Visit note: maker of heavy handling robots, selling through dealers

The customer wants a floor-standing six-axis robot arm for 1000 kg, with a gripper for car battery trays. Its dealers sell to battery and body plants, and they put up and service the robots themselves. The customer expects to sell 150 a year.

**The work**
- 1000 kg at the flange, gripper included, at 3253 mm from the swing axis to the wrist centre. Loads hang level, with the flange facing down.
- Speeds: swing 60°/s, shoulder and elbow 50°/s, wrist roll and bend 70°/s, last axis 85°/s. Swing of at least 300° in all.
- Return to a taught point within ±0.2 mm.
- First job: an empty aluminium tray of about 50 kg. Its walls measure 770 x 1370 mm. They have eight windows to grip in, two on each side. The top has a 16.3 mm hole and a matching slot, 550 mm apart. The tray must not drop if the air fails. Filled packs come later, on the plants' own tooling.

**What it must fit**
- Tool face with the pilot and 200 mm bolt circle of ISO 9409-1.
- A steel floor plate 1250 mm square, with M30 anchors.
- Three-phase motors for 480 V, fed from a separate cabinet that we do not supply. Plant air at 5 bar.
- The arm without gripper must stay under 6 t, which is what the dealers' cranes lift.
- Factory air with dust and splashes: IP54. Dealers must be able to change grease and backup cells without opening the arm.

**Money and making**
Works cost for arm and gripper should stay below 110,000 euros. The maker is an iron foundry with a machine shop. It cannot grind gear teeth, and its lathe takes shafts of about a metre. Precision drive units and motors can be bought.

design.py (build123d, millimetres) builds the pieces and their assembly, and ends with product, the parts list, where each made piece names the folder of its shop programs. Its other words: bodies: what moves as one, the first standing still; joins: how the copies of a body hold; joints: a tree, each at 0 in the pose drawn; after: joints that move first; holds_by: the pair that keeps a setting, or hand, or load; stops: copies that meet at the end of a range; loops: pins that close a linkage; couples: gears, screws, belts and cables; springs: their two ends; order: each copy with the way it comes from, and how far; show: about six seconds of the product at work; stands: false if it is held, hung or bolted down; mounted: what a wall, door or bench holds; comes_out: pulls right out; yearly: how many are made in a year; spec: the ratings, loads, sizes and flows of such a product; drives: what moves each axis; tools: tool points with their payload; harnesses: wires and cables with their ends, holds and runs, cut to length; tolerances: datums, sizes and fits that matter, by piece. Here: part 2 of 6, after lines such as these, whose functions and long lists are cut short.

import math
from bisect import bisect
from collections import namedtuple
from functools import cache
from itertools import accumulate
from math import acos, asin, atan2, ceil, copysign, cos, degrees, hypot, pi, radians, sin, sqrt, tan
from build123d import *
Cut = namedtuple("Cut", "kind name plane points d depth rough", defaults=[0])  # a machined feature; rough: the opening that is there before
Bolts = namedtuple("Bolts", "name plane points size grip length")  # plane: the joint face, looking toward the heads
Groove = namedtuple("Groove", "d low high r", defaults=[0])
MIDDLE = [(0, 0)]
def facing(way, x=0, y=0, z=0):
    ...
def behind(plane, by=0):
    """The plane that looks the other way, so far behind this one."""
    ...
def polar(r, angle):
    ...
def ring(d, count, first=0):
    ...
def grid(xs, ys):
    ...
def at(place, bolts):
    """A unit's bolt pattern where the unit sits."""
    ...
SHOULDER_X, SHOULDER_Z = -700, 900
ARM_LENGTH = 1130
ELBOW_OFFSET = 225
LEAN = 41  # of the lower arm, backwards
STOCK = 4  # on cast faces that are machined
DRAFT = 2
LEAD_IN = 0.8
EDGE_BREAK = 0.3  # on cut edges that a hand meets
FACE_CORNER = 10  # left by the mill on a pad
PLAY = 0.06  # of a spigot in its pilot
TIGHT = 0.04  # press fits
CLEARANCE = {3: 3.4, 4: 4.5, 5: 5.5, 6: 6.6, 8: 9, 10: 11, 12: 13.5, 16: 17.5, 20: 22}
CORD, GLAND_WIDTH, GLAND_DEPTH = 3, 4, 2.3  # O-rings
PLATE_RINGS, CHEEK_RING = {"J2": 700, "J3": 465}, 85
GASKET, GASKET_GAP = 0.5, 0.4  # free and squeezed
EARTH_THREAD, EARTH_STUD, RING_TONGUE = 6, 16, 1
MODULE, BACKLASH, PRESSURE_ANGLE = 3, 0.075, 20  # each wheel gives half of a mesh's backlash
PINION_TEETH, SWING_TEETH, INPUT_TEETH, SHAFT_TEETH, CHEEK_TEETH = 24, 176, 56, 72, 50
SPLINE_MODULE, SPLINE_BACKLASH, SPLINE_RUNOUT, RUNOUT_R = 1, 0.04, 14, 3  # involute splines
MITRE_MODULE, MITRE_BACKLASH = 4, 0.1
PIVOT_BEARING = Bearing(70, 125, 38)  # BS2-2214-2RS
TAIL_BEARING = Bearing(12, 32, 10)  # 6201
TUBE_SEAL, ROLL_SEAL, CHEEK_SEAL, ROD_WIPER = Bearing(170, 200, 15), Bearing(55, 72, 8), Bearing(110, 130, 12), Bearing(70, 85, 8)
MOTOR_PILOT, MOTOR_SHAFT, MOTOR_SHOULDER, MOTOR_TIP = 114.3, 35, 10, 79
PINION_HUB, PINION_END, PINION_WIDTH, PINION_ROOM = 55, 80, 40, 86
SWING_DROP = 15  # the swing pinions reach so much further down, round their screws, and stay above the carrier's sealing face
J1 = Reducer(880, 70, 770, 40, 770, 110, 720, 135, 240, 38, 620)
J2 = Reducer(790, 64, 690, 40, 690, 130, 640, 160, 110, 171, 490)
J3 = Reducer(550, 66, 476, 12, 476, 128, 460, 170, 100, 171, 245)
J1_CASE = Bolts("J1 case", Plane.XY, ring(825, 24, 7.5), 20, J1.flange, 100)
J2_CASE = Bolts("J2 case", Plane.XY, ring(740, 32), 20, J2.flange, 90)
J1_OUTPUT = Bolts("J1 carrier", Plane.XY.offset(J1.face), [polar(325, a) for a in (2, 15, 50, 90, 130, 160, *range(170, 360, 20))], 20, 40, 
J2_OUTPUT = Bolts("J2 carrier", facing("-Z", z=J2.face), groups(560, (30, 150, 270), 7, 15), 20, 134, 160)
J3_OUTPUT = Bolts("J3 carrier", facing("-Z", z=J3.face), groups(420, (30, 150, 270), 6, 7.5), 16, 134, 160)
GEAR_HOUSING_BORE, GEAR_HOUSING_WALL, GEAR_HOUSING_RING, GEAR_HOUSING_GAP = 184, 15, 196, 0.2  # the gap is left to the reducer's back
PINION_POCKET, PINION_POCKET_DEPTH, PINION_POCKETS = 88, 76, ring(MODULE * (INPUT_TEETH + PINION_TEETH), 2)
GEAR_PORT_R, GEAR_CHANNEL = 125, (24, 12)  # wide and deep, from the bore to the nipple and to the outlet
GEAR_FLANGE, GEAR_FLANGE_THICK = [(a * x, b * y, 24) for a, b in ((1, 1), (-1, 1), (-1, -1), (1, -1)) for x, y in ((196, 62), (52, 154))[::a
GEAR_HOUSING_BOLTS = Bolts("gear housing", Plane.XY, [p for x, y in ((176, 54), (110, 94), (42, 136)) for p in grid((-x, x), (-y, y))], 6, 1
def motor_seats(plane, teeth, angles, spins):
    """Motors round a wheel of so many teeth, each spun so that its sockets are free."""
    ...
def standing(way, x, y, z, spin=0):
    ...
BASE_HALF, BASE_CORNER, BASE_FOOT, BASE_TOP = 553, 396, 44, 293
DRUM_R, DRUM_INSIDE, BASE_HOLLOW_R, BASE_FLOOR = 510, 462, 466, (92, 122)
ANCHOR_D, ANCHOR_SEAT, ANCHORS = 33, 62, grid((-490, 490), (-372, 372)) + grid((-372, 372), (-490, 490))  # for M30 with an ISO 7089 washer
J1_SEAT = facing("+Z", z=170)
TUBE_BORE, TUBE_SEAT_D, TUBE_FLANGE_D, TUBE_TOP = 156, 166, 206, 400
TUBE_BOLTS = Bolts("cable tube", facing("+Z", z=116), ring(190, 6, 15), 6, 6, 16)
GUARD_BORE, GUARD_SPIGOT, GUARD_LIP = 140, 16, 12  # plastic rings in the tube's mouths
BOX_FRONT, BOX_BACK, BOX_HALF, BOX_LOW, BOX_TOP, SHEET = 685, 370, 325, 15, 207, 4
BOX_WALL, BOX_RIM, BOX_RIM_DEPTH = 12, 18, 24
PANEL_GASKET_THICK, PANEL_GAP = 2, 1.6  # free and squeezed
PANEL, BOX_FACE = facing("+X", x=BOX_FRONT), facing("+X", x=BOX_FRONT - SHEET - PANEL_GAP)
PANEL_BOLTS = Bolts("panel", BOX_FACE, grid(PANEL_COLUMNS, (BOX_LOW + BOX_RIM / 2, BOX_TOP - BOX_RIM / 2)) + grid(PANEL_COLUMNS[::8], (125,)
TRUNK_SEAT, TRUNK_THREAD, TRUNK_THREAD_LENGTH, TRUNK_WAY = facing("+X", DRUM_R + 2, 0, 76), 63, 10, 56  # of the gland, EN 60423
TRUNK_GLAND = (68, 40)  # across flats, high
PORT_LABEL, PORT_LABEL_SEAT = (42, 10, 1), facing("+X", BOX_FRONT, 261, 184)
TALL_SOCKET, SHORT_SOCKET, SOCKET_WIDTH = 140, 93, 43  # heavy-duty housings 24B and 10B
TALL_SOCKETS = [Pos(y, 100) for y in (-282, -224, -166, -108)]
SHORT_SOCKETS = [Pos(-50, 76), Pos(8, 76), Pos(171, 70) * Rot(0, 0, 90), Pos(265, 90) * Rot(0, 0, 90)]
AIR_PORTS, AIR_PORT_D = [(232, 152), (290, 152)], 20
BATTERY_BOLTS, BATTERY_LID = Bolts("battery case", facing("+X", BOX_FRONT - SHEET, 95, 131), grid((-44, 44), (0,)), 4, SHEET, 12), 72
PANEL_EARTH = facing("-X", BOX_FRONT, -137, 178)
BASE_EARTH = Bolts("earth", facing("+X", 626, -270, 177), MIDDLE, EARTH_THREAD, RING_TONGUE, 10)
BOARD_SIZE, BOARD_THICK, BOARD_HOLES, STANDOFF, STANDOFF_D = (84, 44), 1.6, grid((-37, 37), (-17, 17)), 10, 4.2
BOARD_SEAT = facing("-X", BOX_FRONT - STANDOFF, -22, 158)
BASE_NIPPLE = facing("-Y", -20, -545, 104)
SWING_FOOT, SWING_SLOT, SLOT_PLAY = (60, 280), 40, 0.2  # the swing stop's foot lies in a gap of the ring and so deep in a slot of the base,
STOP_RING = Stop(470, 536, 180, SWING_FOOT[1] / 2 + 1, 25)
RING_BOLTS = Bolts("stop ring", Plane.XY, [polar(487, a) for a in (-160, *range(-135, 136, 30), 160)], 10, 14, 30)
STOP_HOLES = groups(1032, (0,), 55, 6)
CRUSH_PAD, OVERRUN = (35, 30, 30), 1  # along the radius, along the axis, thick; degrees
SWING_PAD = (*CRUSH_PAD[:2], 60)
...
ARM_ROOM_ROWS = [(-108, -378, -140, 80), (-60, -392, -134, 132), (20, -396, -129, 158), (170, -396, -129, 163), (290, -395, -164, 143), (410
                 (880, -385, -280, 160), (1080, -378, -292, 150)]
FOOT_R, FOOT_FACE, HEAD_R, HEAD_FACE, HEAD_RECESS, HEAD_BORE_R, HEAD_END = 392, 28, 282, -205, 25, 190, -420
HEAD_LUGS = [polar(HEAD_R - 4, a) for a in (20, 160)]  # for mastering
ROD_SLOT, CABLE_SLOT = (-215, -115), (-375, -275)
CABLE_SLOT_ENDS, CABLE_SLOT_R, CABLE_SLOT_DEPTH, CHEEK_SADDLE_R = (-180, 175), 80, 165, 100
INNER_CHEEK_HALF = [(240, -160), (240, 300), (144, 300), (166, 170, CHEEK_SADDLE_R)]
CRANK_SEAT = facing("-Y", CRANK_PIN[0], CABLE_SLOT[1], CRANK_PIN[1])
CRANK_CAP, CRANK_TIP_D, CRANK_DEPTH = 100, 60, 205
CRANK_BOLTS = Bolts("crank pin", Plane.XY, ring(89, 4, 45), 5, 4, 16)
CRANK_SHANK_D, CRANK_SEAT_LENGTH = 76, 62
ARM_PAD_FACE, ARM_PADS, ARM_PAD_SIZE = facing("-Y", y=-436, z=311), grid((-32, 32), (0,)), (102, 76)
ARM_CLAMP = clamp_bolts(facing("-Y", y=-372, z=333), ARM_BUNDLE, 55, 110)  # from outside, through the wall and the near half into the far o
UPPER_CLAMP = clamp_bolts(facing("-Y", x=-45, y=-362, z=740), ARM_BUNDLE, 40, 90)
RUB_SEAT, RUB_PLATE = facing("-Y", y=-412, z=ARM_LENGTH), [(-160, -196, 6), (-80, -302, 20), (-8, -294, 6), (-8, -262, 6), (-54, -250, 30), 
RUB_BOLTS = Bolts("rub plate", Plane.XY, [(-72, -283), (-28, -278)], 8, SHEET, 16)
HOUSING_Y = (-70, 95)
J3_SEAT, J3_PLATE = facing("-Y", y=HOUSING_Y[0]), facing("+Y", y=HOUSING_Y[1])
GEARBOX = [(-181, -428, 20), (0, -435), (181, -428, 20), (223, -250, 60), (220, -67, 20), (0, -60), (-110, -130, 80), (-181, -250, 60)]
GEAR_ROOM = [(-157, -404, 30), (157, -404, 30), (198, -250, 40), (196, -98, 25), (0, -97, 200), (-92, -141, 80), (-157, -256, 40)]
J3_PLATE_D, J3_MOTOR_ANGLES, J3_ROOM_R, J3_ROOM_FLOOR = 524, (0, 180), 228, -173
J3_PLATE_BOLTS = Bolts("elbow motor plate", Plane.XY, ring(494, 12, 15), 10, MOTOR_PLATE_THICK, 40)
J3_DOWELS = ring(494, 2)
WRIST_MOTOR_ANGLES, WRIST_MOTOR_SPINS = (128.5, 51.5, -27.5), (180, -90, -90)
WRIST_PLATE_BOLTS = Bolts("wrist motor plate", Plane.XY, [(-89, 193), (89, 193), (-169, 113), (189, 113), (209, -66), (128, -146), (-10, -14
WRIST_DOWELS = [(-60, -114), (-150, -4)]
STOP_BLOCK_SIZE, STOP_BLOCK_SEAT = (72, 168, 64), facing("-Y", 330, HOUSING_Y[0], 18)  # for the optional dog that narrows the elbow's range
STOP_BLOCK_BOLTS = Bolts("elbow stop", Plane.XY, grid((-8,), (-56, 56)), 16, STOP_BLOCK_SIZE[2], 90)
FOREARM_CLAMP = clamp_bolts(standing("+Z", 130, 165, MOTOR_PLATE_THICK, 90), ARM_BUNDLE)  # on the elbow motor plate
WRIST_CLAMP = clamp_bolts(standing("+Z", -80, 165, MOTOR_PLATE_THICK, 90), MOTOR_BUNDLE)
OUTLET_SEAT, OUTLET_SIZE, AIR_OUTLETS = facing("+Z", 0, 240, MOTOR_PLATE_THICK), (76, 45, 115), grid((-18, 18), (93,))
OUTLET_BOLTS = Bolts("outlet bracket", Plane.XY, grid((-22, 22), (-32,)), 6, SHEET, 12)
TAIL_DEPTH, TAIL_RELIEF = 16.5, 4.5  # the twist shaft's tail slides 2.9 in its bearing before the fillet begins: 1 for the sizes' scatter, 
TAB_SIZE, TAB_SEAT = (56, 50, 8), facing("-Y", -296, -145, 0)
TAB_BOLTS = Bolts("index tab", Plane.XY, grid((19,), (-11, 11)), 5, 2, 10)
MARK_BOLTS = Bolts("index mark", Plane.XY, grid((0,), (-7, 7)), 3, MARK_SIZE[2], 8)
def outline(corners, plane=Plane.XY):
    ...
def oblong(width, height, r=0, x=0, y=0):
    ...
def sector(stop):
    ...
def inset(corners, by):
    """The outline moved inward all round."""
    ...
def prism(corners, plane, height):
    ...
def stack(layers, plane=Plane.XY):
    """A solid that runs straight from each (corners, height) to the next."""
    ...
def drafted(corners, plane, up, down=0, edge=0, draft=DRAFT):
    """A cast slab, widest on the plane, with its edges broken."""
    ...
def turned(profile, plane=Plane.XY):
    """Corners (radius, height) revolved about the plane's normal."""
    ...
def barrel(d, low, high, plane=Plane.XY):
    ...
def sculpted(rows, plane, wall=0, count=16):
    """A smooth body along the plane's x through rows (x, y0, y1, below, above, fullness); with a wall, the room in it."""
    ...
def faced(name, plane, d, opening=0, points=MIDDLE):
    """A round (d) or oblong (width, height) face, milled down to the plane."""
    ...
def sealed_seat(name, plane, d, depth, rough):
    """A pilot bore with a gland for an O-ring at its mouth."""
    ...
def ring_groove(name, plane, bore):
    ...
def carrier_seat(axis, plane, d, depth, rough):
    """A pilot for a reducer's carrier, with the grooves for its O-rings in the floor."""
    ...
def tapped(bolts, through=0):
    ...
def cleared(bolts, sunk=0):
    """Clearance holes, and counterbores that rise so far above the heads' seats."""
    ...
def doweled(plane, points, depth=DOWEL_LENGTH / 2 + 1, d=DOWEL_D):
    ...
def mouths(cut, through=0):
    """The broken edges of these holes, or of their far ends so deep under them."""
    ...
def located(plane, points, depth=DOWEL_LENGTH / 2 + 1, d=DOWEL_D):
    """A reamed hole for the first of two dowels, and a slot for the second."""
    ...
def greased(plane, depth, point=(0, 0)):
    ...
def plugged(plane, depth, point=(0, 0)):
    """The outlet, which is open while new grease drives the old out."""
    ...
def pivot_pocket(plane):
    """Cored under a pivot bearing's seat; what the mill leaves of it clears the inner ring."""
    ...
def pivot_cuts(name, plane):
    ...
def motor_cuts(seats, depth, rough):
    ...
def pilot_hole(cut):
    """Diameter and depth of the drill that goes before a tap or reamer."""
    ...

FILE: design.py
def machine(cuts):
    """Takes the machined features off the piece that is being built."""
    def shape(cut):
        if isinstance(cut.d, tuple):
            return prism(oblong(*(*cut.d, FACE_CORNER)[:3]), Plane.XY, cut.depth) if cut.kind == "face" else prism(oblong(*cut.d), Plane.XY, -cut.depth)
        r, deep = cut.d / 2, cut.depth
        if cut.kind in ("face", "spot"):
            return barrel(cut.d, 0, deep)
        if cut.kind in ("bore", "fit", "groove"):
            return barrel(cut.d, -deep, 0)
        if cut.kind in ("back", "step"):
            return turned([(r, 0), (cut.rough / 2, 0), (cut.rough / 2, -deep), (r, -deep)])
        if cut.kind == "ring":
            return turned(oblong(GLAND_WIDTH, deep, x=r, y=-deep / 2))
        if cut.kind == "seat":
            return turned([(0, 0), (r + LEAD_IN, 0), (r, -LEAD_IN), (r, -deep), (0, -deep)])
        if cut.kind == "mouth":
            return turned([(0, 0), (r + deep, 0), (0, -r - deep)])
        if cut.kind == "spigot":
            return turned([(r - LEAD_IN, 0), (cut.rough / 2, 0), (cut.rough / 2, -deep), (r, -deep), (r, -LEAD_IN)])
        d, end = (cut.d, deep) if cut.kind == "drill" else pilot_hole(cut)
        step = [] if cut.kind == "drill" else [(d / 2, -deep), (d / 2, -end)]
        return turned([(0, 0), (r, 0), (r, -deep), *step, (0, -end - (d <= 25) * d / 2 * tan(radians(20)))])

    for kinds in (("face",), ("bore", "spigot", "step", "back"), ("seat", "fit", "spot"), ("groove", "ring", "ream", "tap"), ("drill",), ("mouth",)):
        tools = [solid.moved(cut.plane.location * Pos(*p)) for cut in cuts if cut.kind in kinds for solid in [shape(cut)] for p in cut.points]
        if tools:
            add(tools, mode=Mode.SUBTRACT)


def flank(teeth, module, r, backlash=BACKLASH):
    """Half the angle that an involute tooth takes up at that radius, in degrees."""
    pitch, alpha = module * teeth / 2, radians(PRESSURE_ANGLE)
    roll = acos(min(1, pitch * cos(alpha) / r))
    return degrees((pi * module / 2 - backlash) / (2 * pitch) + tan(alpha) - alpha - tan(roll) + roll)


def tip_d(teeth):
    return MODULE * (teeth + 2)


def cut_teeth(teeth, low, high, module=MODULE, backlash=BACKLASH):
    """Cuts the gaps of a spur gear or a splined shaft; a tooth stands on +x."""
    pitch, half = module * teeth / 2, 180 / teeth
    root, start = pitch - 1.25 * module, max(pitch * cos(radians(PRESSURE_ANGLE)), pitch - 0.9 * module)
    a, b, c = (polar(r, half - flank(teeth, module, r, backlash)) for r in (start, pitch, pitch + 1.07 * module))
    foot = polar(root, 0.7 * (half - flank(teeth, module, start, backlash)))
    side = [Edge.make_line(foot, a), Edge.make_three_point_arc(a, b, c)]
    other = [edge.mirror(Plane.XZ) for edge in side]
    beyond = (c[0] + module, 0)
    gap = Face(Wire([*side, *other, Edge.make_line(foot, (foot[0], -foot[1])), Edge.make_line(c, beyond), Edge.make_line(beyond, (c[0], -c[1]))]))
    cutter = Solid.extrude(gap, (0, 0, high - low))
    add([cutter.moved(Pos(0, 0, low) * Rot(0, 0, half * (2 * k + 1))) for k in range(teeth)], mode=Mode.SUBTRACT)


def spline_d(teeth):
    return SPLINE_MODULE * (teeth + 2)


def spline_bore(teeth):
    return SPLINE_MODULE * (teeth - 1)


def spline_section(teeth):
    """What the broach takes out of a hub."""
    side = [(r, flank(teeth, SPLINE_MODULE, r, 0)) for rise in (-0.6, 0, 0.6, 1.2) for r in [SPLINE_MODULE * (teeth / 2 + rise)]]
    return [polar(r, 360 * k / teeth + way * angle) for k in range(teeth) for way in (-1, 1) for r, angle in side[::-way]]


def cut_hub_spline(teeth, low, high):
    add(prism(spline_section(teeth), Plane.XY.offset(low), high - low), mode=Mode.SUBTRACT)


def clip_groove(clip, face, way):
    """For a circlip that bears on this face and lies that way from it."""
    return Groove(clip.groove, *sorted((face, face + way * clip.slot)))


def cut_grooves(grooves, open_d):
    add([turned([(d / 2, low, r), (d / 2, high, r), (open_d / 2, high), (open_d / 2, low)]) for d, low, high, r in grooves], mode=Mode.SUBTRACT)


def mitre_gap(mitre):
    """One flank of a mitre gear's gap at the heel, from root to tip; the apex is the origin and the gap lies on +x."""
    cone, virtual = MITRE_MODULE * mitre.teeth / sqrt(2), mitre.teeth * sqrt(2)
    heights = [MITRE_MODULE * h for h in (-1.25, -0.6, -0.2, 0.2, 0.6, 1.2)]
    return [Vector(*polar((cone + h) / sqrt(2), (180 / virtual - flank(virtual, MITRE_MODULE, cone + h, MITRE_BACKLASH)) * sqrt(2)), (cone - h) / sqrt(2)) for h in heights]


def mitre_blank(mitre):
    """Front face, tip cone and back cone, as (radius, distance from the apex)."""
    pitch, rise = MITRE_MODULE * mitre.teeth / 2, MITRE_MODULE / sqrt(2)
    return [(mitre.front * (pitch + rise) / (pitch - rise), mitre.front), (pitch + rise, pitch - rise), (pitch + rise, pitch - rise + 1), (2 * pitch + 1 - mitre.back, mitre.back)]


def cut_mitre_teeth(mitre):
    heel = [*mitre_gap(mitre), *(Vector(p.X, -p.Y, p.Z) for p in mitre_gap(mitre)[::-1])]
    gap = Solid.make_loft([Wire.make_polygon([p * share for p in heel]) for share in (0.6, 1.06)], ruled=True)
    add([gap.moved(Rot(0, 0, 360 * k / mitre.teeth)) for k in range(mitre.teeth)], mode=Mode.SUBTRACT)


def keyway_top(bore, key):
    return bore / 2 - key.sunk + key.height + 0.3


def keyway_section(bore, key, r=0):
    return oblong(keyway_top(bore, key), key.width, r, keyway_top(bore, key) / 2)


def cut_keyway(bore, key, low, high):
    add(prism(keyway_section(bore, key), Plane.XY.offset(low), high - low), mode=Mode.SUBTRACT)


def key_seat(d, key, z):
    """The floor of a keyway on the +x side of a shaft along z."""
    return Plane((d / 2 - key.sunk, 0, z), (0, 0, 1), (1, 0, 0))


def key_shape(key, plane=Plane.XY):
    return prism(oblong(key.length, key.width, key.width / 2), plane, key.height)


def keyway(seat, key):
    return Cut("bore", "keyway", seat.offset(key.sunk + 0.5), MIDDLE, (key.length, key.width, key.width / 2), key.sunk + 0.5)


def stepped(*steps, edge=LEAD_IN):
    """The outside of a turned piece from steps (diameter, from, to), with its outer corners broken."""
    points = []
    for k, (d, low, high) in enumerate(steps):
        before, after = steps[k - 1][0] if k else 0, steps[k + 1][0] if k + 1 < len(steps) else 0
        points += [(d / 2 - edge, low), (d / 2, low + edge)] if d > before + 2 * edge else [(d / 2, low)]
        points += [(d / 2, high - edge), (d / 2 - edge, high)] if d > after + 2 * edge else [(d / 2, high)]
    return points


def bored(*steps, edge=0.5):
    """The inside of a turned piece, with a lead-in at both mouths."""
    points = [(d / 2, z) for d, *ends in steps for z in ends]
    (r0, low), (r1, high) = points[0], points[-1]
    return [(r0 + edge, low), (r0, low + edge), *points[1:-1], (r1, high - edge), (r1 + edge, high)]


def lathe_body(outside, inside=None):
    return turned([*outside, *(inside or [(0, outside[0][1]), (0, outside[-1][1])])[::-1]])


def clamp_boss(bolts, height):
    """A cast boss under a cable clamp, with stock on top."""
    return drafted(oblong(2 * bolts.points[1][0] + 20, 36, 10), behind(bolts.plane, -STOCK), height, draft=-DRAFT)


def clamp_cuts(bolts):
    return [faced("clamp boss", bolts.plane, (2 * bolts.points[1][0] + 24, 40)), tapped(bolts)]


# ---------------------------------------------------------------- base
PANEL_OUTLINE = oblong(2 * BOX_HALF, BOX_TOP - BOX_LOW, 3, y=(BOX_LOW + BOX_TOP) / 2)
BOX_ROOM, BOX_MOUTH = ([(y, z, 8) for y, z, _ in inset(PANEL_OUTLINE, wall)] for wall in (BOX_WALL, BOX_RIM))
BUTTRESS, BUTTRESS_ROOM = oblong(110, SWING_FOOT[1] + 100, 30, -481), oblong(80, SWING_FOOT[1] + 20, 10, -438)  # the drum is squared out under the swing stop


@cache
def base_form():
    a, b = BASE_HALF, BASE_CORNER
    with BuildPart() as form:
        add(turned([(0, -STOCK), (DRUM_R + 2, -STOCK), (DRUM_R - 6, BASE_TOP + STOCK), (DRUM_INSIDE + 4, BASE_TOP + STOCK), (DRUM_INSIDE, 160, 6), (450, 160, 4), (446, 174),
                    (381, 174), (379, BASE_FLOOR[1], 4), (0, BASE_FLOOR[1])]))
        half = [(a, -b, 20), (b, -a, 20), (170, -a, 20), (140, 15 - a, 20), (-140, 15 - a, 20), (-170, -a, 20), (-b, -a, 20), (-a, -b, 20)]
        add(drafted(half + [(x, -y, *r) for x, y, *r in half[::-1]], Plane.XY.offset(-STOCK), BASE_FOOT + STOCK, edge=5))
        for angle in (45, 135, 225, 315):  # a rib to each corner
            add(stack([(oblong(186, 40, 8, x=572), 20), (oblong(182, 37, 8, x=571), 82), (oblong(160, 36, 8, x=560), 100), (oblong(26, 29, 8, x=493), 270)], standing("+Z", 0, 0, 0, angle)))
        for side in (-1, 1):  # locating pads
            add(drafted(oblong(250, 76, 8, y=side * 510), Plane.XY.offset(-STOCK), 140))
        box = drafted(oblong(BOX_FRONT - BOX_BACK + 20, 2 * BOX_HALF + 7, x=(BOX_FRONT + BOX_BACK) / 2), Plane.XY.offset(BOX_LOW), BOX_TOP - BOX_LOW, draft=1)
        buttress = drafted(BUTTRESS, Plane.XY.offset(-STOCK), BASE_TOP + 2 * STOCK, draft=1)
        add([solid - barrel(2 * DRUM_R - 30, -STOCK, BASE_TOP + STOCK) for solid in (box, buttress)])
        add(drafted(BUTTRESS_ROOM, Plane.XY.offset(BASE_TOP + STOCK), 0, BASE_TOP + STOCK - 168, draft=1) - barrel(2 * DRUM_INSIDE - 10, 0, BASE_TOP + STOCK), mode=Mode.SUBTRACT)
        split(bisect_by=BOX_FACE.offset(STOCK), keep=Keep.BOTTOM)
    return form.part


GREASE_CHANNEL = oblong(26, 166, 12, BASE_NIPPLE.origin.X, -427)


def base_rooms():
    """The hollow underside, the room of the connection box with the trunk's way between them, and the channel from the nipple to the reducer."""
    with BuildPart() as room:
        add(turned([(0, -STOCK - 1), (BASE_HOLLOW_R, -STOCK - 1), (BASE_HOLLOW_R - 4, 136, 14), (436, 136, 8), (426, 122, 8), (410, 122, 6), (396, BASE_FLOOR[0], 10), (0, BASE_FLOOR[0])]))
        add([drafted(oblong(200, 1028, 14), Plane.XY.offset(-STOCK - 1), 114), drafted(inset(BUTTRESS_ROOM, -6), Plane.XY.offset(-STOCK - 1), 145, draft=1) - barrel(890, -2 * STOCK, BASE_TOP)])
        add(prism(inset(GREASE_CHANNEL, -14), Plane.XY.offset(80), 70), mode=Mode.SUBTRACT)
    with BuildPart() as box:
        add([prism(BOX_ROOM, facing("+X", x=BOX_BACK), BOX_FACE.origin.X - BOX_RIM_DEPTH - BOX_BACK), prism(BOX_MOUTH, BOX_FACE.offset(20), -60)])
        add([barrel(2 * DRUM_R, 0, BOX_TOP), barrel(TRUNK_GLAND[0] + 6, -20, STOCK, TRUNK_SEAT), prism(oblong(30, 50, 8, y=12), BASE_EARTH.plane.offset(2), -28)], mode=Mode.SUBTRACT)
        add(turned([(0, -60), (TRUNK_WAY / 2 + 14, -60), (TRUNK_WAY / 2, -36, 20), (TRUNK_WAY / 2, 10), (0, 10)], TRUNK_SEAT))
    return [room.part, box.part, prism(GREASE_CHANNEL, Plane.XY.offset(94), 30)]


BASE_CUTS = [
    faced("sole", facing("-Z"), 1380, 926),
    faced("ring seat", facing("+Z", z=BASE_TOP), 2 * DRUM_R + 4, 2 * DRUM_INSIDE), tapped(at(facing("+Z", z=BASE_TOP), RING_BOLTS)),
    faced("buttress", facing("+Z", z=BASE_TOP), (100, SWING_FOOT[1] + 104), points=[(-490, 0)]),
    Cut("bore", "stop slot", facing("+Z", z=BASE_TOP), [(-490, 0)], (120, SWING_FOOT[1] + SLOT_PLAY, FACE_CORNER), SWING_SLOT), tapped(at(SWING_STOP_SEAT, SWING_STOP_BOLTS)),
    faced("J1 seat", J1_SEAT, 900, 750), *sealed_seat("J1", J1_SEAT, J1.spigot_d, J1.spigot + 2, 756), tapped(at(J1_SEAT, J1_CASE)),
    faced("tube seat", TUBE_BOLTS.plane, TUBE_FLANGE_D + 4, 150)._replace(depth=7), *sealed_seat("tube", TUBE_BOLTS.plane, TUBE_SEAT_D, 26, TUBE_SEAT_D - 2 * STOCK), tapped(TUBE_BOLTS),
    faced("box face", BOX_FACE, (2 * BOX_HALF + 20, BOX_TOP - BOX_LOW + 12), points=[(0, (BOX_LOW + BOX_TOP) / 2)]), tapped(PANEL_BOLTS),
    faced("gland seat", TRUNK_SEAT, TRUNK_GLAND[0] + 8, TRUNK_WAY), Cut("tap", "gland thread", TRUNK_SEAT, MIDDLE, TRUNK_THREAD, TRUNK_THREAD_LENGTH + 3),
    Cut("spot", "earth seat", BASE_EARTH.plane, MIDDLE, 18, 3), tapped(BASE_EARTH),
    Cut("spot", "anchor seats", facing("+Z", z=BASE_FOOT - 2), ANCHORS, ANCHOR_SEAT, 3), Cut("drill", "anchor holes", facing("+Z", z=BASE_FOOT - 2), ANCHORS, ANCHOR_D, BASE_FOOT),
    Cut("spot", "nipple seat", BASE_NIPPLE.offset(-3), MIDDLE, 18, 6), *greased(BASE_NIPPLE.offset(-3), 36),
]


def make_base():
    with BuildPart() as base:
        add(base_form())
        add(base_rooms(), mode=Mode.SUBTRACT)
        machine(BASE_CUTS)
    return base.part


def socket_bolts(length):
    return Bolts("socket", Plane.XY, grid((-16, 16), (5 - length / 2, length / 2 - 5)), 4, 4, 8)


SOCKETS = [(place, TALL_SOCKET) for place in TALL_SOCKETS] + [(place, SHORT_SOCKET) for place in SHORT_SOCKETS]
PANEL_WINDOWS = [[(*tuple((place * Pos(x, y)).position)[:2], r) for x, y, r in oblong(35, length - 28, 2)] for place, length in SOCKETS]
PANEL_WINDOWS += [oblong(BATTERY_LID + 1, BATTERY_LID + 1, 12, BATTERY_BOLTS.plane.origin.Y, BATTERY_BOLTS.plane.origin.Z)]  # the cells are changed from outside
PANEL_HOLES = [(*p, CLEARANCE[PANEL_BOLTS.size]) for p in PANEL_BOLTS.points]
PANEL_GASKET = (PANEL_OUTLINE, BOX_MOUTH, PANEL_HOLES, PANEL_GASKET_THICK)
PANEL_CUTS = [*(tapped(at(Plane(PANEL.location * place), socket_bolts(length))) for place, length in SOCKETS), *cleared(PANEL_BOLTS),
              *cleared(BATTERY_BOLTS), Cut("ream", "standoff holes", behind(BOARD_SEAT, STANDOFF), BOARD_HOLES, STANDOFF_D, SHEET + 1), Cut("ream", "stud hole", behind(PANEL_EARTH), MIDDLE, EARTH_THREAD, SHEET + 1)]


def make_panel():
    with BuildPart() as panel:
        add(prism(PANEL_OUTLINE, PANEL, -SHEET))
        add([prism(window, PANEL, -SHEET) for window in PANEL_WINDOWS], mode=Mode.SUBTRACT)
        with BuildSketch(PANEL):
            with Locations(*AIR_PORTS):
                Circle(AIR_PORT_D / 2 + 0.25)
        extrude(amount=-SHEET, mode=Mode.SUBTRACT)
        machine(PANEL_CUTS)
    return panel.part


def make_panel_gasket():
    return gasket(*PANEL_GASKET)


def make_port_label():
    return block(PORT_LABEL, [])


STOP_RING_CUTS = [*cleared(RING_BOLTS, 11), Cut("tap", "stop threads", Plane.XY.offset(STOP_RING.thick), STOP_HOLES, 12, STOP_RING.thick + 4)]
RING_MOUTHS = mouths(STOP_RING_CUTS[0])._replace(plane=Plane.XY.offset(STOP_RING.thick))  # of the counterbores


def make_stop_ring():
    return plate(sector(STOP_RING), STOP_RING.thick, [*STOP_RING_CUTS, RING_MOUTHS, *map(mouths, STOP_RING_CUTS[1:])], EDGE_BREAK)


def block(size, cuts):
    with BuildPart() as piece:
        with BuildSketch():
            Rectangle(*size[:2])
        extrude(amount=size[2])
        machine(cuts)
    return piece.part


SWING_STOP_CUTS = cleared(SWING_STOP_BOLTS, 21)
SWING_HORN = [(x, side * (x * tan(radians(SWING_STOP.half)) - SWING_STOP.back / cos(radians(SWING_STOP.half))), 0) for side in (-1, 1) for x in SWING_STOP[:2][::-side]]
J2_DOG_CUTS, J3_DOG_CUTS = cleared(J2_DOG_BOLTS, 17), cleared(J3_DOG_BOLTS, 17)
ELBOW_STOP_CUTS = [Cut("bore", "relief", Plane.XY.offset(STOP_BLOCK_SIZE[2]), [(-30, 0)], (90, 50, 9), 22), *cleared(STOP_BLOCK_BOLTS)]
TAB_CUTS = cleared(TAB_BOLTS, 6)


def make_swing_stop():
    with BuildPart() as stop:
        with BuildSketch(SWING_STOP_BOLTS.plane):
            Rectangle(*SWING_FOOT)
        extrude(amount=SWING_SLOT + STOP_RING.thick)
        extrude(outline(SWING_HORN), amount=SWING_STOP.thick, dir=(0, 0, 1))
        machine(SWING_STOP_CUTS)
    return stop.part


def make_swing_pad():
    return block(SWING_PAD, [])


def make_shoulder_striker():
    return plate(sector(J2_STRIKER), J2_STRIKER.thick, cleared(J2_STRIKER_BOLTS))


def make_shoulder_dog():
    return plate(sector(J2_DOG), J2_DOG.thick, J2_DOG_CUTS)


def make_elbow_striker():
    return plate(sector(J3_STRIKER), J3_STRIKER.thick, cleared(J3_STRIKER_BOLTS))


def make_elbow_dog():
    return plate(sector(J3_DOG), J3_DOG.thick, J3_DOG_CUTS)


def make_crush_pad():
    return block(CRUSH_PAD, [])


def make_elbow_stop():
    return block(STOP_BLOCK_SIZE, ELBOW_STOP_CUTS)


def make_index_tab():
    return block(TAB_SIZE, TAB_CUTS)


TUBE_FLANGE = (TUBE_BOLTS.plane.origin.Z, TUBE_BOLTS.plane.origin.Z + TUBE_BOLTS.grip)
CABLE_TUBE = (stepped((TUBE_SEAT_D - PLAY, BASE_FLOOR[0], TUBE_FLANGE[0]), (TUBE_FLANGE_D, *TUBE_FLANGE), (TUBE_SEAL.bore, TUBE_FLANGE[1], TUBE_TOP), edge=1), bored((TUBE_BORE, BASE_FLOOR[0], TUBE_TOP), edge=2))
GUARD_MOUTH = [(GUARD_BORE / 2 + GUARD_LIP - x, z) for k in range(7) for x, z in [polar(GUARD_LIP, 15 * k)]]
TUBE_GUARD = (stepped((TUBE_BORE + 2 * TIGHT, -GUARD_SPIGOT, 0), (TUBE_SEAL.bore - 1, 0, GUARD_LIP), edge=1), [(GUARD_BORE / 2 + 3, -GUARD_SPIGOT), (GUARD_BORE / 2, 8 - GUARD_SPIGOT), *GUARD_MOUTH])


def lathe_piece(profile, cuts=()):
    with BuildPart() as piece:
        add(lathe_body(*profile))
        machine(cuts)
    return piece.part


def make_cable_tube():
    return lathe_piece(CABLE_TUBE, cleared(TUBE_BOLTS))


def make_tube_guard():
    return lathe_piece(TUBE_GUARD)


# ---------------------------------------------------------------- turntable
@cache
def tub_form():
    """The turntable below its rim, before the well is cored out."""
    low = TABLE_SEAT.origin.Z - TABLE_PILOT - STOCK
    with BuildPart() as tub:
        add(stack([(inset(TUB_LOW, 1.5), 310), (TUB_LOW, TUB_FLARE), (TUB_HIGH, TUB_TOP + STOCK)]))
        add(turned([(0, low), (400, low), (404, low + 8), (TABLE_FOOT_R - 1, low + 8), (TABLE_FOOT_R, 317), (0, 317)]))
        add(drafted(oblong(92, 80, 12, x=466), facing("-Z", z=TUB_TOP + STOCK), 202, draft=1.5))  # the dog that meets the swing stop
        add([prism(oblong(*FORK_PAD_SIZE, 8, x), face.offset(STOCK), -170) for face in FORK_FACES for x, _ in FORK_PADS])
        add(turned([(0, low), (278, low), (275, 368, 6), (0, 368)]), mode=Mode.SUBTRACT)  # room of the swing wheel
    return tub.part


def upright_room():
    """The shoulder's upright is cored to a box section."""
    return drafted(inset(UPRIGHT, 32), facing("-Y", y=262), 36, 36, 10)


@cache
def tub_well():
    with BuildPart() as well:
        ledge = [WELL_HIGH[0], *WELL_WIDE[1:4], (-385, WELL_HIGH[4][1], 120)]
        add(stack([(inset(WELL_LOW, 8), TUB_FLOOR), (WELL_LOW, TUB_FLOOR + 8), (WELL_WIDE, 470), (ledge, 482), (WELL_HIGH, TUB_TOP + 8)]))
        add(turned([(0, TUB_FLOOR - 1), (302, TUB_FLOOR - 1), (299, DECK, 14), (0, DECK)]), mode=Mode.SUBTRACT)  # the dome over the swing wheel
        add([prism(TUB_RIM, facing("+X", x=-760), 1300), prism(REAR_RIM, facing("+X", x=200), 340)])
        add([barrel(J2.d + 46, -290, 600, J2_SEAT), upright_room()])
        add([prism(inset(oblong(*FORK_PAD_SIZE, 30, x), 22), FORK_FACES[1].offset(-34), -135) for x, _ in FORK_PADS[1:]])  # the far rear pad stands well out, and is cored
        add(prism([(-470, 420), (FRAME_LEDGE, 468, 12), (FRAME_LEDGE, 540), (-470, 540)], facing("+X", x=FRAME_LEDGE_X[0]), FRAME_LEDGE_X[1] - FRAME_LEDGE_X[0]), mode=Mode.SUBTRACT)
    return well.part


def pinion_pockets():
    """Cored under the swing motors; their floors stay clear of the carrier's O-ring"""
    return [barrel(PINION_ROOM - 2 * STOCK, -103, 20, seat) for seat in J1_MOTORS]


@cache
def tub_risers():
    """What stands on the deck: the shoulder's upright, the far trunnion post, pads and bosses."""
    with BuildPart() as upright:
        add(drafted(UPRIGHT, facing("-Y", y=sum(UPRIGHT_Y) / 2), 72, 72, 10))
        add(barrel(J2.d + 6, UPRIGHT_Y[0] - UPRIGHT_Y[1] - STOCK, STOCK, J2_SEAT))
        add(stack([(oblong(20, 30, 6, -276, 200), 985), (oblong(52, 62, 8, -270, 214), 1020), (oblong(52, 62, 8, -270, 214), 1052)]))  # seat for an optional stop
        add(barrel(J2.spigot_d - 2 * STOCK, -200, 50, J2_SEAT), mode=Mode.SUBTRACT)
        add(upright_room(), mode=Mode.SUBTRACT)
    side = behind(TRUNNION_SEATS[1], -STOCK)
    post = prism(POST, facing("-Y", y=side.origin.Y), POST_THICK) + barrel(130, 0, 78, side) - barrel(570, 300, 372)
    pad = (prism(oblong(372, 182, 23, y=J1_MOTORS[0].origin.Y), J1_MOTOR_PAD.offset(STOCK), -32 - SWING_DROP)
           + [barrel(124, -62 - SWING_DROP, -20, seat) for seat in J1_MOTORS] - barrel(570, 300, 372))
    return [upright.part, post, pad, barrel(224, DECK - 10, TUBE_TOP), clamp_boss(TABLE_CLAMP, 70), clamp_boss(RIM_CLAMP, 60), clamp_boss(DECK_CLAMP, 25)]


SEAL_FACE = facing("+Z", z=TUBE_TOP - STOCK)
TABLE_OUTLET = facing("+Z", 190, 60, DECK - 1)

TURNTABLE_CUTS = [
    faced("foot", behind(TABLE_SEAT, TABLE_PILOT), 812, 550), *carrier_seat("J1", behind(TABLE_SEAT, TABLE_PILOT), J1.carrier_d, TABLE_PILOT, 550),
    faced("motor pad", J1_MOTOR_PAD, (376, 186, 25), points=[(0, J1_MOTORS[0].origin.Y)]), *motor_cuts(J1_MOTORS, 10, PINION_ROOM - 2 * STOCK),
    Cut("bore", "screw way", J1_MOTOR_PAD, J1_OUTPUT.points[3:4], 38, 30 + SWING_DROP), *cleared(at(J1_SEAT, J1_OUTPUT), 3),
    *(Cut("bore", "pinion room", seat.offset(-10), MIDDLE, PINION_ROOM, 90, PINION_ROOM - 2 * STOCK) for seat in J1_MOTORS),
    faced("seal boss", SEAL_FACE, 226, 166), Cut("seat", "seal seat", SEAL_FACE, MIDDLE, TUBE_SEAL.d, TUBE_SEAL.width + 0.5, 166), Cut("bore", "tube way", SEAL_FACE.offset(-15), MIDDLE, 176, 15, 166),
    faced("frame seat", FRAME_BOLTS.plane, (1000, 170), points=[(-80, -440)]), tapped(FRAME_BOLTS), doweled(FRAME_BOLTS.plane, FRAME_DOWELS),
    *clamp_cuts(TABLE_CLAMP), *clamp_cuts(RIM_CLAMP), *clamp_cuts(DECK_CLAMP), Cut("spot", "plug seat", TABLE_OUTLET, MIDDLE, 24, 3), *plugged(TABLE_OUTLET, 26),
    faced("J2 seat", J2_SEAT, J2.d + 10, 676), *sealed_seat("J2", J2_SEAT, J2.spigot_d, J2.spigot + 2, J2.spigot_d - 2 * STOCK), tapped(at(J2_SEAT, J2_CASE)),
    *(faced("fork pads", face, (130, 94), points=FORK_PADS) for face in FORK_FACES),
    *(Cut("tap", "fork pad threads", face, [(x + u, v) for x, _ in FORK_PADS for u, v in grid((-36, 0, 36), (-18, 18))], 12, 20) for face in FORK_FACES),
    Cut("tap", "stop seat thread", facing("+Z", -254, 214, 1052), MIDDLE, 8, 16),
    Cut("bore", "mastering pocket", facing("-Y", 22, -456, 362), MIDDLE, (70, 50, 5.5), 34),
    faced("plate seat", J2_PLATE, J2.d + 10, 676), ring_groove("plate", J2_PLATE, PLATE_RINGS["J2"]), tapped(at(J2_PLATE, J2_PLATE_BOLTS)), doweled(J2_PLATE, J2_DOWELS),
    faced("post", TRUNNION_SEATS[1], 170, PIN_SHANK_D - 2 * STOCK), Cut("seat", "trunnion seat", TRUNNION_SEATS[1], MIDDLE, PIN_SHANK_D, 76, PIN_SHANK_D - 2 * STOCK), tapped(at(TRUNNION_SEATS[1], TRUNNION_BOLTS)),
]


def make_turntable():
    with BuildPart() as turntable:
        add(tub_form())
        add(tub_well(), mode=Mode.SUBTRACT)
        add(tub_risers())
        add(pinion_pockets(), mode=Mode.SUBTRACT)
        machine(TURNTABLE_CUTS)
    return turntable.part


FRAME_MIDDLE = facing("-Y", y=sum(FRAME_Y) / 2)
LIFT_BOSSES = [(-580, 1096, 150, 125), (258, 862, 104, 178)]  # x, top, length, height


@cache
def frame_form():
    half = (FRAME_Y[1] - FRAME_Y[0]) / 2
    with BuildPart() as form:
        add(drafted([(x, z - 14 * (not r), *r) for x, z, *r in FRAME], FRAME_MIDDLE, half, half, 8))
        add(drafted(FRAME_WINDOW, FRAME_MIDDLE, half + 0.5, half + 0.5, -8, -DRAFT), mode=Mode.SUBTRACT)
        add(drafted(oblong(590, 62, 8, -35, TUB_TOP + 13), FRAME_MIDDLE, 8, FRAME_LEDGE - 2 - FRAME_MIDDLE.origin.Y))  # the foot
        add(drafted(FRAME_TOE, FRAME_MIDDLE, 8, 44, 4))
        for x, top, length, height in LIFT_BOSSES:  # for the eyebolts that lift the frame alone
            boss = [(-length / 2, -63, 50), (length / 2, -63, 50), (length / 2, 31, 29), (-length / 2, 31, 29)]
            add(stack([([[v * share for v in corner] for corner in boss], z) for share, z in ((0.7, -height), (0.84, 14 - height), (1, -8), (0.9, 0))], facing("+Z", x, FRAME_MIDDLE.origin.Y, top)))
        for seat, d in ((SHOULDER_PIN_SEAT, SHOULDER_CAP), (TRUNNION_SEATS[0], TRUNNION_CAP)):
            add(turned([(0, -20), (d / 2 + 5, -20), (d / 2 + 3, STOCK), (0, STOCK)], seat))
        add(drafted(oblong(36, 48, 8, SHOULDER_X - 102, SHOULDER_Z - 28), FRAME_MIDDLE, 25, 25))  # mastering lug
        hollows = [oblong(0.8 * length - 44, height - 58, 14, x, top - height / 2 - 4) for x, top, length, height in LIFT_BOSSES]
        add([drafted(pocket, FRAME_MIDDLE.offset(-half - 2), half + 1, edge=5) for pocket in (*FRAME_POCKETS, *hollows)], mode=Mode.SUBTRACT)
        split(bisect_by=FRAME_BOLTS.plane.offset(-STOCK))
    return form.part


FRAME_CUTS = [
    faced("foot", behind(FRAME_BOLTS.plane), (800, 146), points=[(-40, 447)]), *located(behind(FRAME_BOLTS.plane), [(x, -y) for x, y in FRAME_DOWELS]), *cleared(FRAME_BOLTS),
    Cut("bore", "screw seats", facing("+Y", -35, FRAME_LEDGE - 1, TUB_TOP + FRAME_BOLTS.grip + 13), MIDDLE, (612, 26, 10), 53),
    *(cut for seat, d, bolts in ((SHOULDER_PIN_SEAT, SHOULDER_CAP, SHOULDER_PIN_BOLTS), (TRUNNION_SEATS[0], TRUNNION_CAP, TRUNNION_BOLTS))
      for cut in (faced("pin boss", seat, d + 10), Cut("seat", "pin seat", seat, MIDDLE, PIN_SHANK_D, 76, PIN_SHANK_D - 2 * STOCK), tapped(at(seat, bolts)))),
    *(Cut("tap", "eyebolt thread", facing("+Z", x, FRAME_MIDDLE.origin.Y - 22, top), points, 20, 40) for (x, top, *_), points in zip(LIFT_BOSSES, (grid((-30, 30), (0,)), MIDDLE))),
    tapped(at(FRAME_MARK_SEAT, MARK_BOLTS)),
    Cut("tap", "dress pack threads", facing("-Y", 22, FRAME_Y[0], 688), grid((0,), (-24, 24)), 8, 16),
]


def make_side_frame():
    with BuildPart() as frame:
        add(frame_form())
        machine(FRAME_CUTS)
    return frame.part


def motor_plate_cuts(teeth, angles, dowels, nipple, plug):
    top, through = Plane.XY.offset(MOTOR_PLATE_THICK), MOTOR_PLATE_THICK + 1
    return [*motor_cuts(motor_seats(top, teeth, angles, [0] * len(angles)), through - 0.5, MOTOR_PILOT - 6), *located(top, dowels, through), *greased(top, through, nipple),
            *plugged(top, through, plug)]


# The nipple lies lower than the outlet, so that new grease drives the air and the old grease out; on the shoulder's, the elbow's and the wrist's plate
PLATE_PORTS = [*(ring(2 * GEAR_PORT_R, 2, angles[0] + 90) for angles in (J2_MOTOR_ANGLES, J3_MOTOR_ANGLES)), ((-120, 5), (-20, -96))]
GEAR_HOUSING_SEATS = [standing("-Z", 0, 0, 0, -angles[0]) for angles in (J2_MOTOR_ANGLES, J3_MOTOR_ANGLES)]
SHOULDER_PLATE_CUTS = [*motor_plate_cuts(INPUT_TEETH, J2_MOTOR_ANGLES, J2_DOWELS, *PLATE_PORTS[0]), *cleared(J2_PLATE_BOLTS), tapped(SHOULDER_CLAMP), tapped(at(GEAR_HOUSING_SEATS[0], GEAR_HOUSING_BOLTS))]
ELBOW_PLATE_CUTS = [*motor_plate_cuts(INPUT_TEETH, J3_MOTOR_ANGLES, J3_DOWELS, *PLATE_PORTS[1]), *cleared(J3_PLATE_BOLTS), tapped(FOREARM_CLAMP), tapped(WRIST_CLAMP), tapped(at(OUTLET_SEAT, OUTLET_BOLTS)),
                    tapped(at(GEAR_HOUSING_SEATS[1], GEAR_HOUSING_BOLTS))]
WRIST_PLATE_OUTLINE, WRIST_PLATE_OPENING = ([(y, -z - ELBOW_OFFSET, *r) for y, z, *r in corners] for corners in (GEARBOX, GEAR_ROOM))
TAIL_SEAT = facing("-Z", z=TAIL_DEPTH)
WRIST_PLATE_CUTS = [*motor_plate_cuts(SHAFT_TEETH, WRIST_MOTOR_ANGLES, WRIST_DOWELS, *PLATE_PORTS[2]), *cleared(WRIST_PLATE_BOLTS, MOTOR_PLATE_THICK - WRIST_PLATE_BOLTS.grip),
                    Cut("seat", "tail bearing seat", facing("-Z"), MIDDLE, TAIL_BEARING.d - TIGHT / 2, TAIL_SEAT.origin.Z), Cut("bore", "tail relief", TAIL_SEAT, MIDDLE, 26, TAIL_RELIEF)]
WRIST_GASKET = (WRIST_PLATE_OUTLINE, WRIST_PLATE_OPENING, [*((*p, CLEARANCE[WRIST_PLATE_BOLTS.size]) for p in WRIST_PLATE_BOLTS.points), *((*p, DOWEL_D + 0.5) for p in WRIST_DOWELS)])


def disc(d, thick, cuts, edge=0):
    with BuildPart() as piece:
        with BuildSketch():
            Circle(d / 2)
        extrude(amount=thick)
        if edge:
            chamfer(piece.faces().sort_by(Axis.Z)[-1].edges(), edge)
        machine(cuts)
    return piece.part


def plate(corners, thick, cuts, edge=0):
    with BuildPart() as piece:
        extrude(outline(corners), amount=thick, dir=(0, 0, 1))
        if edge:
            chamfer(piece.faces().filter_by(Plane.XY).edges(), edge)
        machine(cuts)
    return piece.part


def make_shoulder_motor_plate():
    return disc(J2_PLATE_D, MOTOR_PLATE_THICK, SHOULDER_PLATE_CUTS, EDGE_BREAK)


def make_elbow_motor_plate():
    return disc(J3_PLATE_D, MOTOR_PLATE_THICK, ELBOW_PLATE_CUTS, EDGE_BREAK)


def make_wrist_motor_plate():
    return plate(WRIST_PLATE_OUTLINE, MOTOR_PLATE_THICK, WRIST_PLATE_CUTS)


def gasket(corners, opening, holes, thick=GASKET):
    with BuildPart() as piece:
        extrude(outline(corners), amount=thick, dir=(0, 0, 1))
        add([prism(opening, Plane.XY, thick), *(barrel(d, 0, thick, facing("+Z", x, y)) for x, y, d in holes)], mode=Mode.SUBTRACT)
    return piece.part


def make_wrist_gasket():
    return gasket(*WRIST_GASKET)


GEAR_HOUSING_LENGTHS = [far - near - unit.spigot - GASKET_GAP - GEAR_HOUSING_GAP for (near, far), unit in ((UPRIGHT_Y, J2), (HOUSING_Y, J3))]
HOUSING_GASKET = (GEAR_FLANGE, [(a * x, b * y, 10) for a, b in ((1, 1), (-1, 1), (-1, -1), (1, -1)) for x, y in ((166, 34), (14, 139))[::a * b]],
                  [(*p, CLEARANCE[GEAR_HOUSING_BOLTS.size]) for p in GEAR_HOUSING_BOLTS.points])


def gear_housing_form(length):
    def boss(bore, top, x=0):
        r = bore / 2 + GEAR_HOUSING_WALL
        return turned([(0, 0), (r + top * tan(radians(DRAFT)), 0), (r, top, 2), (0, top)], facing("+Z", x))

    with BuildPart() as form:
        add(drafted(GEAR_FLANGE, Plane.XY.offset(-STOCK), GEAR_FLANGE_THICK + STOCK))
        add([boss(GEAR_HOUSING_BORE, length + STOCK), *(boss(PINION_POCKET, PINION_POCKET_DEPTH + 10, x) for x, _ in PINION_POCKETS)])
    return form.part


def gear_housing_cuts(length):
    """The room is milled all over, its bore from both ends, so that no sand stays in it."""
    joint, end, cored = facing("-Z"), Plane.XY.offset(length), GEAR_HOUSING_BORE - 2 * STOCK
    return [faced("joint face", joint, (2 * GEAR_FLANGE[0][0] + 4, 2 * GEAR_FLANGE[1][1] + 4)), Cut("bore", "wheel room", joint, MIDDLE, GEAR_HOUSING_BORE, PINION_POCKET_DEPTH + 2, cored),
            Cut("bore", "pinion rooms", joint, PINION_POCKETS, PINION_POCKET, PINION_POCKET_DEPTH, PINION_POCKET - 2 * STOCK),
            Cut("bore", "grease channel", joint, MIDDLE, (GEAR_CHANNEL[0], 2 * GEAR_PORT_R + GEAR_CHANNEL[0], 10), GEAR_CHANNEL[1]),
            faced("end face", end, GEAR_HOUSING_BORE + 2 * GEAR_HOUSING_WALL + 4, cored), Cut("bore", "hub room", end, MIDDLE, GEAR_HOUSING_BORE, length - PINION_POCKET_DEPTH, cored),
            ring_groove("reducer", end, GEAR_HOUSING_RING), *cleared(GEAR_HOUSING_BOLTS, GEAR_FLANGE_THICK - GEAR_HOUSING_BOLTS.grip)]


def gear_housing(length):
    with BuildPart() as housing:
        add(gear_housing_form(length))
        machine(gear_housing_cuts(length))
    return housing.part


def make_shoulder_housing():
    return gear_housing(GEAR_HOUSING_LENGTHS[0])


def make_elbow_housing():
    return gear_housing(GEAR_HOUSING_LENGTHS[1])


def make_housing_gasket():
    return gasket(*HOUSING_GASKET)


def pivot_pin(cap):
    return (stepped((PIVOT_SEAT, -PIN_SHANK - PIVOT_BEARING.width, -PIN_SHANK), (PIN_SHANK_D - PLAY, -PIN_SHANK, 0), (cap, 0, PIN_FLANGE)),)


CRANK_SHOULDER = CABLE_SLOT[1] - BALANCER_Y + PIVOT_BEARING.width / 2
CRANK_PIN_PROFILE = (stepped((CRANK_TIP_D - PLAY, 3 - CRANK_DEPTH, CRANK_SHOULDER - CRANK_SEAT_LENGTH), (PIVOT_SEAT, CRANK_SHOULDER - CRANK_SEAT_LENGTH, CRANK_SHOULDER),
                             (CRANK_SHANK_D - PLAY, CRANK_SHOULDER, 0), (CRANK_CAP, 0, CRANK_BOLTS.grip)),)
SHOULDER_PIN_CUTS, TRUNNION_PIN_CUTS, CRANK_PIN_CUTS = ([*cleared(bolts, top - bolts.grip), Cut("tap", "puller thread", Plane.XY.offset(top), MIDDLE, PULLER_THREAD, PULLER_DEPTH)]
                                                        for bolts, top in ((SHOULDER_PIN_BOLTS, PIN_FLANGE), (TRUNNION_BOLTS, PIN_FLANGE), (CRANK_BOLTS, CRANK_BOLTS.grip)))


def make_shoulder_pin():
    return lathe_piece(pivot_pin(SHOULDER_CAP), SHOULDER_PIN_CUTS)


def make_trunnion_pin():
    return lathe_piece(pivot_pin(TRUNNION_CAP), TRUNNION_PIN_CUTS)


def make_crank_pin():
    return lathe_piece(CRANK_PIN_PROFILE, CRANK_PIN_CUTS)


# ---------------------------------------------------------------- lower arm
ALONG_ARM, ALONG_FOOT = Plane((0, 0, 0), (0, 0, 1), (-1, 0, 0)), Plane((0, 0, 0), (0, 1, 0), (1, 0, 0))
FOOT_AXIS, HEAD_AXIS = facing("+Y"), facing("+Y", z=ARM_LENGTH)
OUTBOARD_FACE = facing("-Y", y=BALANCER_Y - TRUNNION_HALF)


@cache
def arm_form():
    with BuildPart() as form:
        add(sculpted(ARM_ROWS, ALONG_ARM, count=18))
        add(sculpted(FOOT_ROWS, ALONG_FOOT, count=8))
        add(turned([(0, -16), (FOOT_R, -16, 8), (FOOT_R, FOOT_FACE + STOCK), (0, FOOT_FACE + STOCK)], FOOT_AXIS))
        add(turned([(0, HEAD_END), (208, HEAD_END, 10), (232, -250, 36), (HEAD_R, -246, 8), (HEAD_R, HEAD_FACE + STOCK), (0, HEAD_FACE + STOCK)], HEAD_AXIS))
        add(barrel(166, -50, STOCK, OUTBOARD_FACE))
        add(barrel(128, -CRANK_DEPTH, STOCK, CRANK_SEAT))
        add(prism(oblong(*ARM_PAD_SIZE, 8), ARM_PAD_FACE, -30))
        add([turned([(0, -248), (16, -248, 6), (16, -210, 6), (0, -210)], facing("+Y", x, 0, ARM_LENGTH + z)) for x, z in HEAD_LUGS])
    return form.part


def oval_room(rows, plane):
    """Through rows (height, y0, y1, half width)."""
    return stack([(oblong(2 * half, y1 - y0, min(half, (y1 - y0) / 2) - 2, y=(y0 + y1) / 2), z) for z, y0, y1, half in rows], plane)


@cache
def arm_rooms():
    """The hollow that carries the harness, with the slot at its foot, and the slot for the balancer's rod."""
    slot = [(50, -75, 100), (50, 76, 80), (190, 76, 100), (330, 202), (330, -260), (-80, -260)]
    cheek, (low, high) = CABLE_SLOT[1] - STOCK, CABLE_SLOT_ENDS
    with BuildPart() as hollow:
        add(oval_room(ARM_ROOM_ROWS, Plane.XY))
        add(oval_room(FOOT_ROOM_ROWS, standing("+Y", 0, 0, 0, 180)))
        add(barrel(FOOT_MOUTH, -30, 40, FOOT_AXIS))
        add(turned([(0, HEAD_END - 1), (HEAD_BORE_R + 5, HEAD_END - 1), (HEAD_BORE_R, HEAD_END + 6), (HEAD_BORE_R, HEAD_FACE - HEAD_RECESS), (J3.carrier_d / 2 - STOCK, HEAD_FACE - HEAD_RECESS),
                    (J3.carrier_d / 2 - STOCK, HEAD_FACE + 10), (0, HEAD_FACE + 10)], HEAD_AXIS))
        add(prism(INNER_CHEEK_HALF + [(-x, z, *r) for x, z, *r in INNER_CHEEK_HALF[::-1]], facing("-Y", y=cheek - 2), -30), mode=Mode.SUBTRACT)  # the inner cheek
        add(prism(inset(slot, -20), facing("-Y", y=ROD_SLOT[1] + ARM_WALL), ROD_SLOT[1] + ARM_WALL - CABLE_SLOT[1]), mode=Mode.SUBTRACT)  # walls round the rod's slot
        add(barrel(120, -CRANK_DEPTH - 16, -10, CRANK_SEAT), mode=Mode.SUBTRACT)
        add(prism([(cheek, low), (cheek, high, CABLE_SLOT_R), (cheek - CABLE_SLOT_DEPTH, high), (cheek - CABLE_SLOT_DEPTH, low)], facing("+X", x=-240), 480))
        add(prism([(0, -332, 86), (142, 200), (-142, 200)], facing("-Y", y=CABLE_SLOT[0]), 80), mode=Mode.SUBTRACT)  # the outer cheek
        add([prism(oblong(96, 44, 10), bolts.plane, 50) for bolts in (ARM_CLAMP, UPPER_CLAMP)], mode=Mode.SUBTRACT)
    return [hollow.part, prism(slot, facing("-Y", y=ROD_SLOT[1]), ROD_SLOT[1] - ROD_SLOT[0]), pivot_pocket(OUTBOARD_FACE)]


ARM_J2 = Plane(Rot(0, -LEAN, 0) * facing("-Y", y=UPRIGHT_Y[0]).location)
ARM_J3 = Plane(Pos(0, 0, ARM_LENGTH) * Rot(0, -LEAN, 0) * J3_SEAT.location)
J2_DOG_SEATS = [standing("+Y", 0, FOOT_FACE, 0, -angle - LEAN) for angle in J2_DOG_ANGLES]
J3_DOG_SEAT = standing("+Y", 0, HEAD_FACE, ARM_LENGTH, -J3_DOG_ANGLE - LEAN)
ARM_CUTS = [
    faced("foot", FOOT_AXIS.offset(FOOT_FACE), 2 * FOOT_R + 4, FOOT_MOUTH), *carrier_seat("J2", FOOT_AXIS.offset(FOOT_FACE), J2.carrier_d, FOOT_FACE - UPRIGHT_Y[0] + J2.face, FOOT_MOUTH), tapped(at(ARM_J2, J2_OUTPUT)),
    faced("head", HEAD_AXIS.offset(HEAD_FACE), 2 * HEAD_R + 4, 450), Cut("bore", "head recess", HEAD_AXIS.offset(HEAD_FACE), MIDDLE, J3.body_d + 10, HEAD_RECESS, J3.carrier_d - 2 * STOCK),
    *carrier_seat("J3", HEAD_AXIS.offset(HEAD_FACE - HEAD_RECESS), J3.carrier_d, HEAD_FACE - HEAD_RECESS - HOUSING_Y[0] + J3.face, 2 * HEAD_BORE_R), tapped(at(ARM_J3, J3_OUTPUT)),
    *(tapped(at(seat, J2_DOG_BOLTS)) for seat in J2_DOG_SEATS), tapped(at(J3_DOG_SEAT, J3_DOG_BOLTS)),
    *pivot_cuts("outboard", OUTBOARD_FACE), faced("rub plate seat", RUB_SEAT, (120, 90), points=[(-60, -262)]), tapped(at(RUB_SEAT, RUB_BOLTS)),
    faced("crank pin seat", CRANK_SEAT, CRANK_CAP + 4, CRANK_SHANK_D - 2 * STOCK), Cut("seat", "crank pin bore", CRANK_SEAT, MIDDLE, CRANK_SHANK_D, 62, CRANK_SHANK_D - 2 * STOCK),
    Cut("fit", "crank pin tip bore", CRANK_SEAT.offset(CABLE_SLOT[1] - ROD_SLOT[1]), MIDDLE, CRANK_TIP_D, CRANK_DEPTH + CABLE_SLOT[1] - ROD_SLOT[1], CRANK_TIP_D - 2 * STOCK), tapped(at(CRANK_SEAT, CRANK_BOLTS)),
    *cleared(ARM_CLAMP, 10), *cleared(UPPER_CLAMP, 18),
    Cut("bore", "pad groove", ARM_PAD_FACE, MIDDLE, (26, 100, 10), 12), Cut("tap", "pad threads", ARM_PAD_FACE, [(x, -22) for x, _ in ARM_PADS], 12, 20), Cut("tap", "dress pack threads", UPPER_CLAMP.plane.offset(56), grid((-32, 32), (44,)), 12, 16),
    *(Cut("tap", "head threads", HEAD_AXIS.offset(-251).reverse(), [polar(264, a)], 10, 18) for a in (28, 62, 88, 138, 190)),
    Cut("tap", "mastering threads", facing("-Y", y=-248, z=ARM_LENGTH), HEAD_LUGS, 6, 12),
    *(Cut("tap", "cone threads", Plane(Pos(0, y, ARM_LENGTH) * Rot(0, 90 - a, 0) * Pos(0, 0, r)), MIDDLE, 6, 12) for a, y, r in ((106, -295, 226), (92, -325, 222), (52, -340, 220), (-6, -380, 214))),
]


def make_lower_arm():
    with BuildPart() as arm:
        add(arm_form())
        add(arm_rooms(), mode=Mode.SUBTRACT)
        machine(ARM_CUTS)
    return arm.part


def make_rub_plate():
    return plate(RUB_PLATE, SHEET, cleared(RUB_BOLTS))


# ---------------------------------------------------------------- balancer
ALONG_X = facing("+X")
SHELL_MOUTH_FACE, SHELL_END_FACE = facing("-X", x=SHELL_FRONT), facing("+X", x=SHELL_END)
SHELL_BOSSES = [facing("-Y", y=-TRUNNION_HALF), facing("+Y", y=TRUNNION_HALF)]
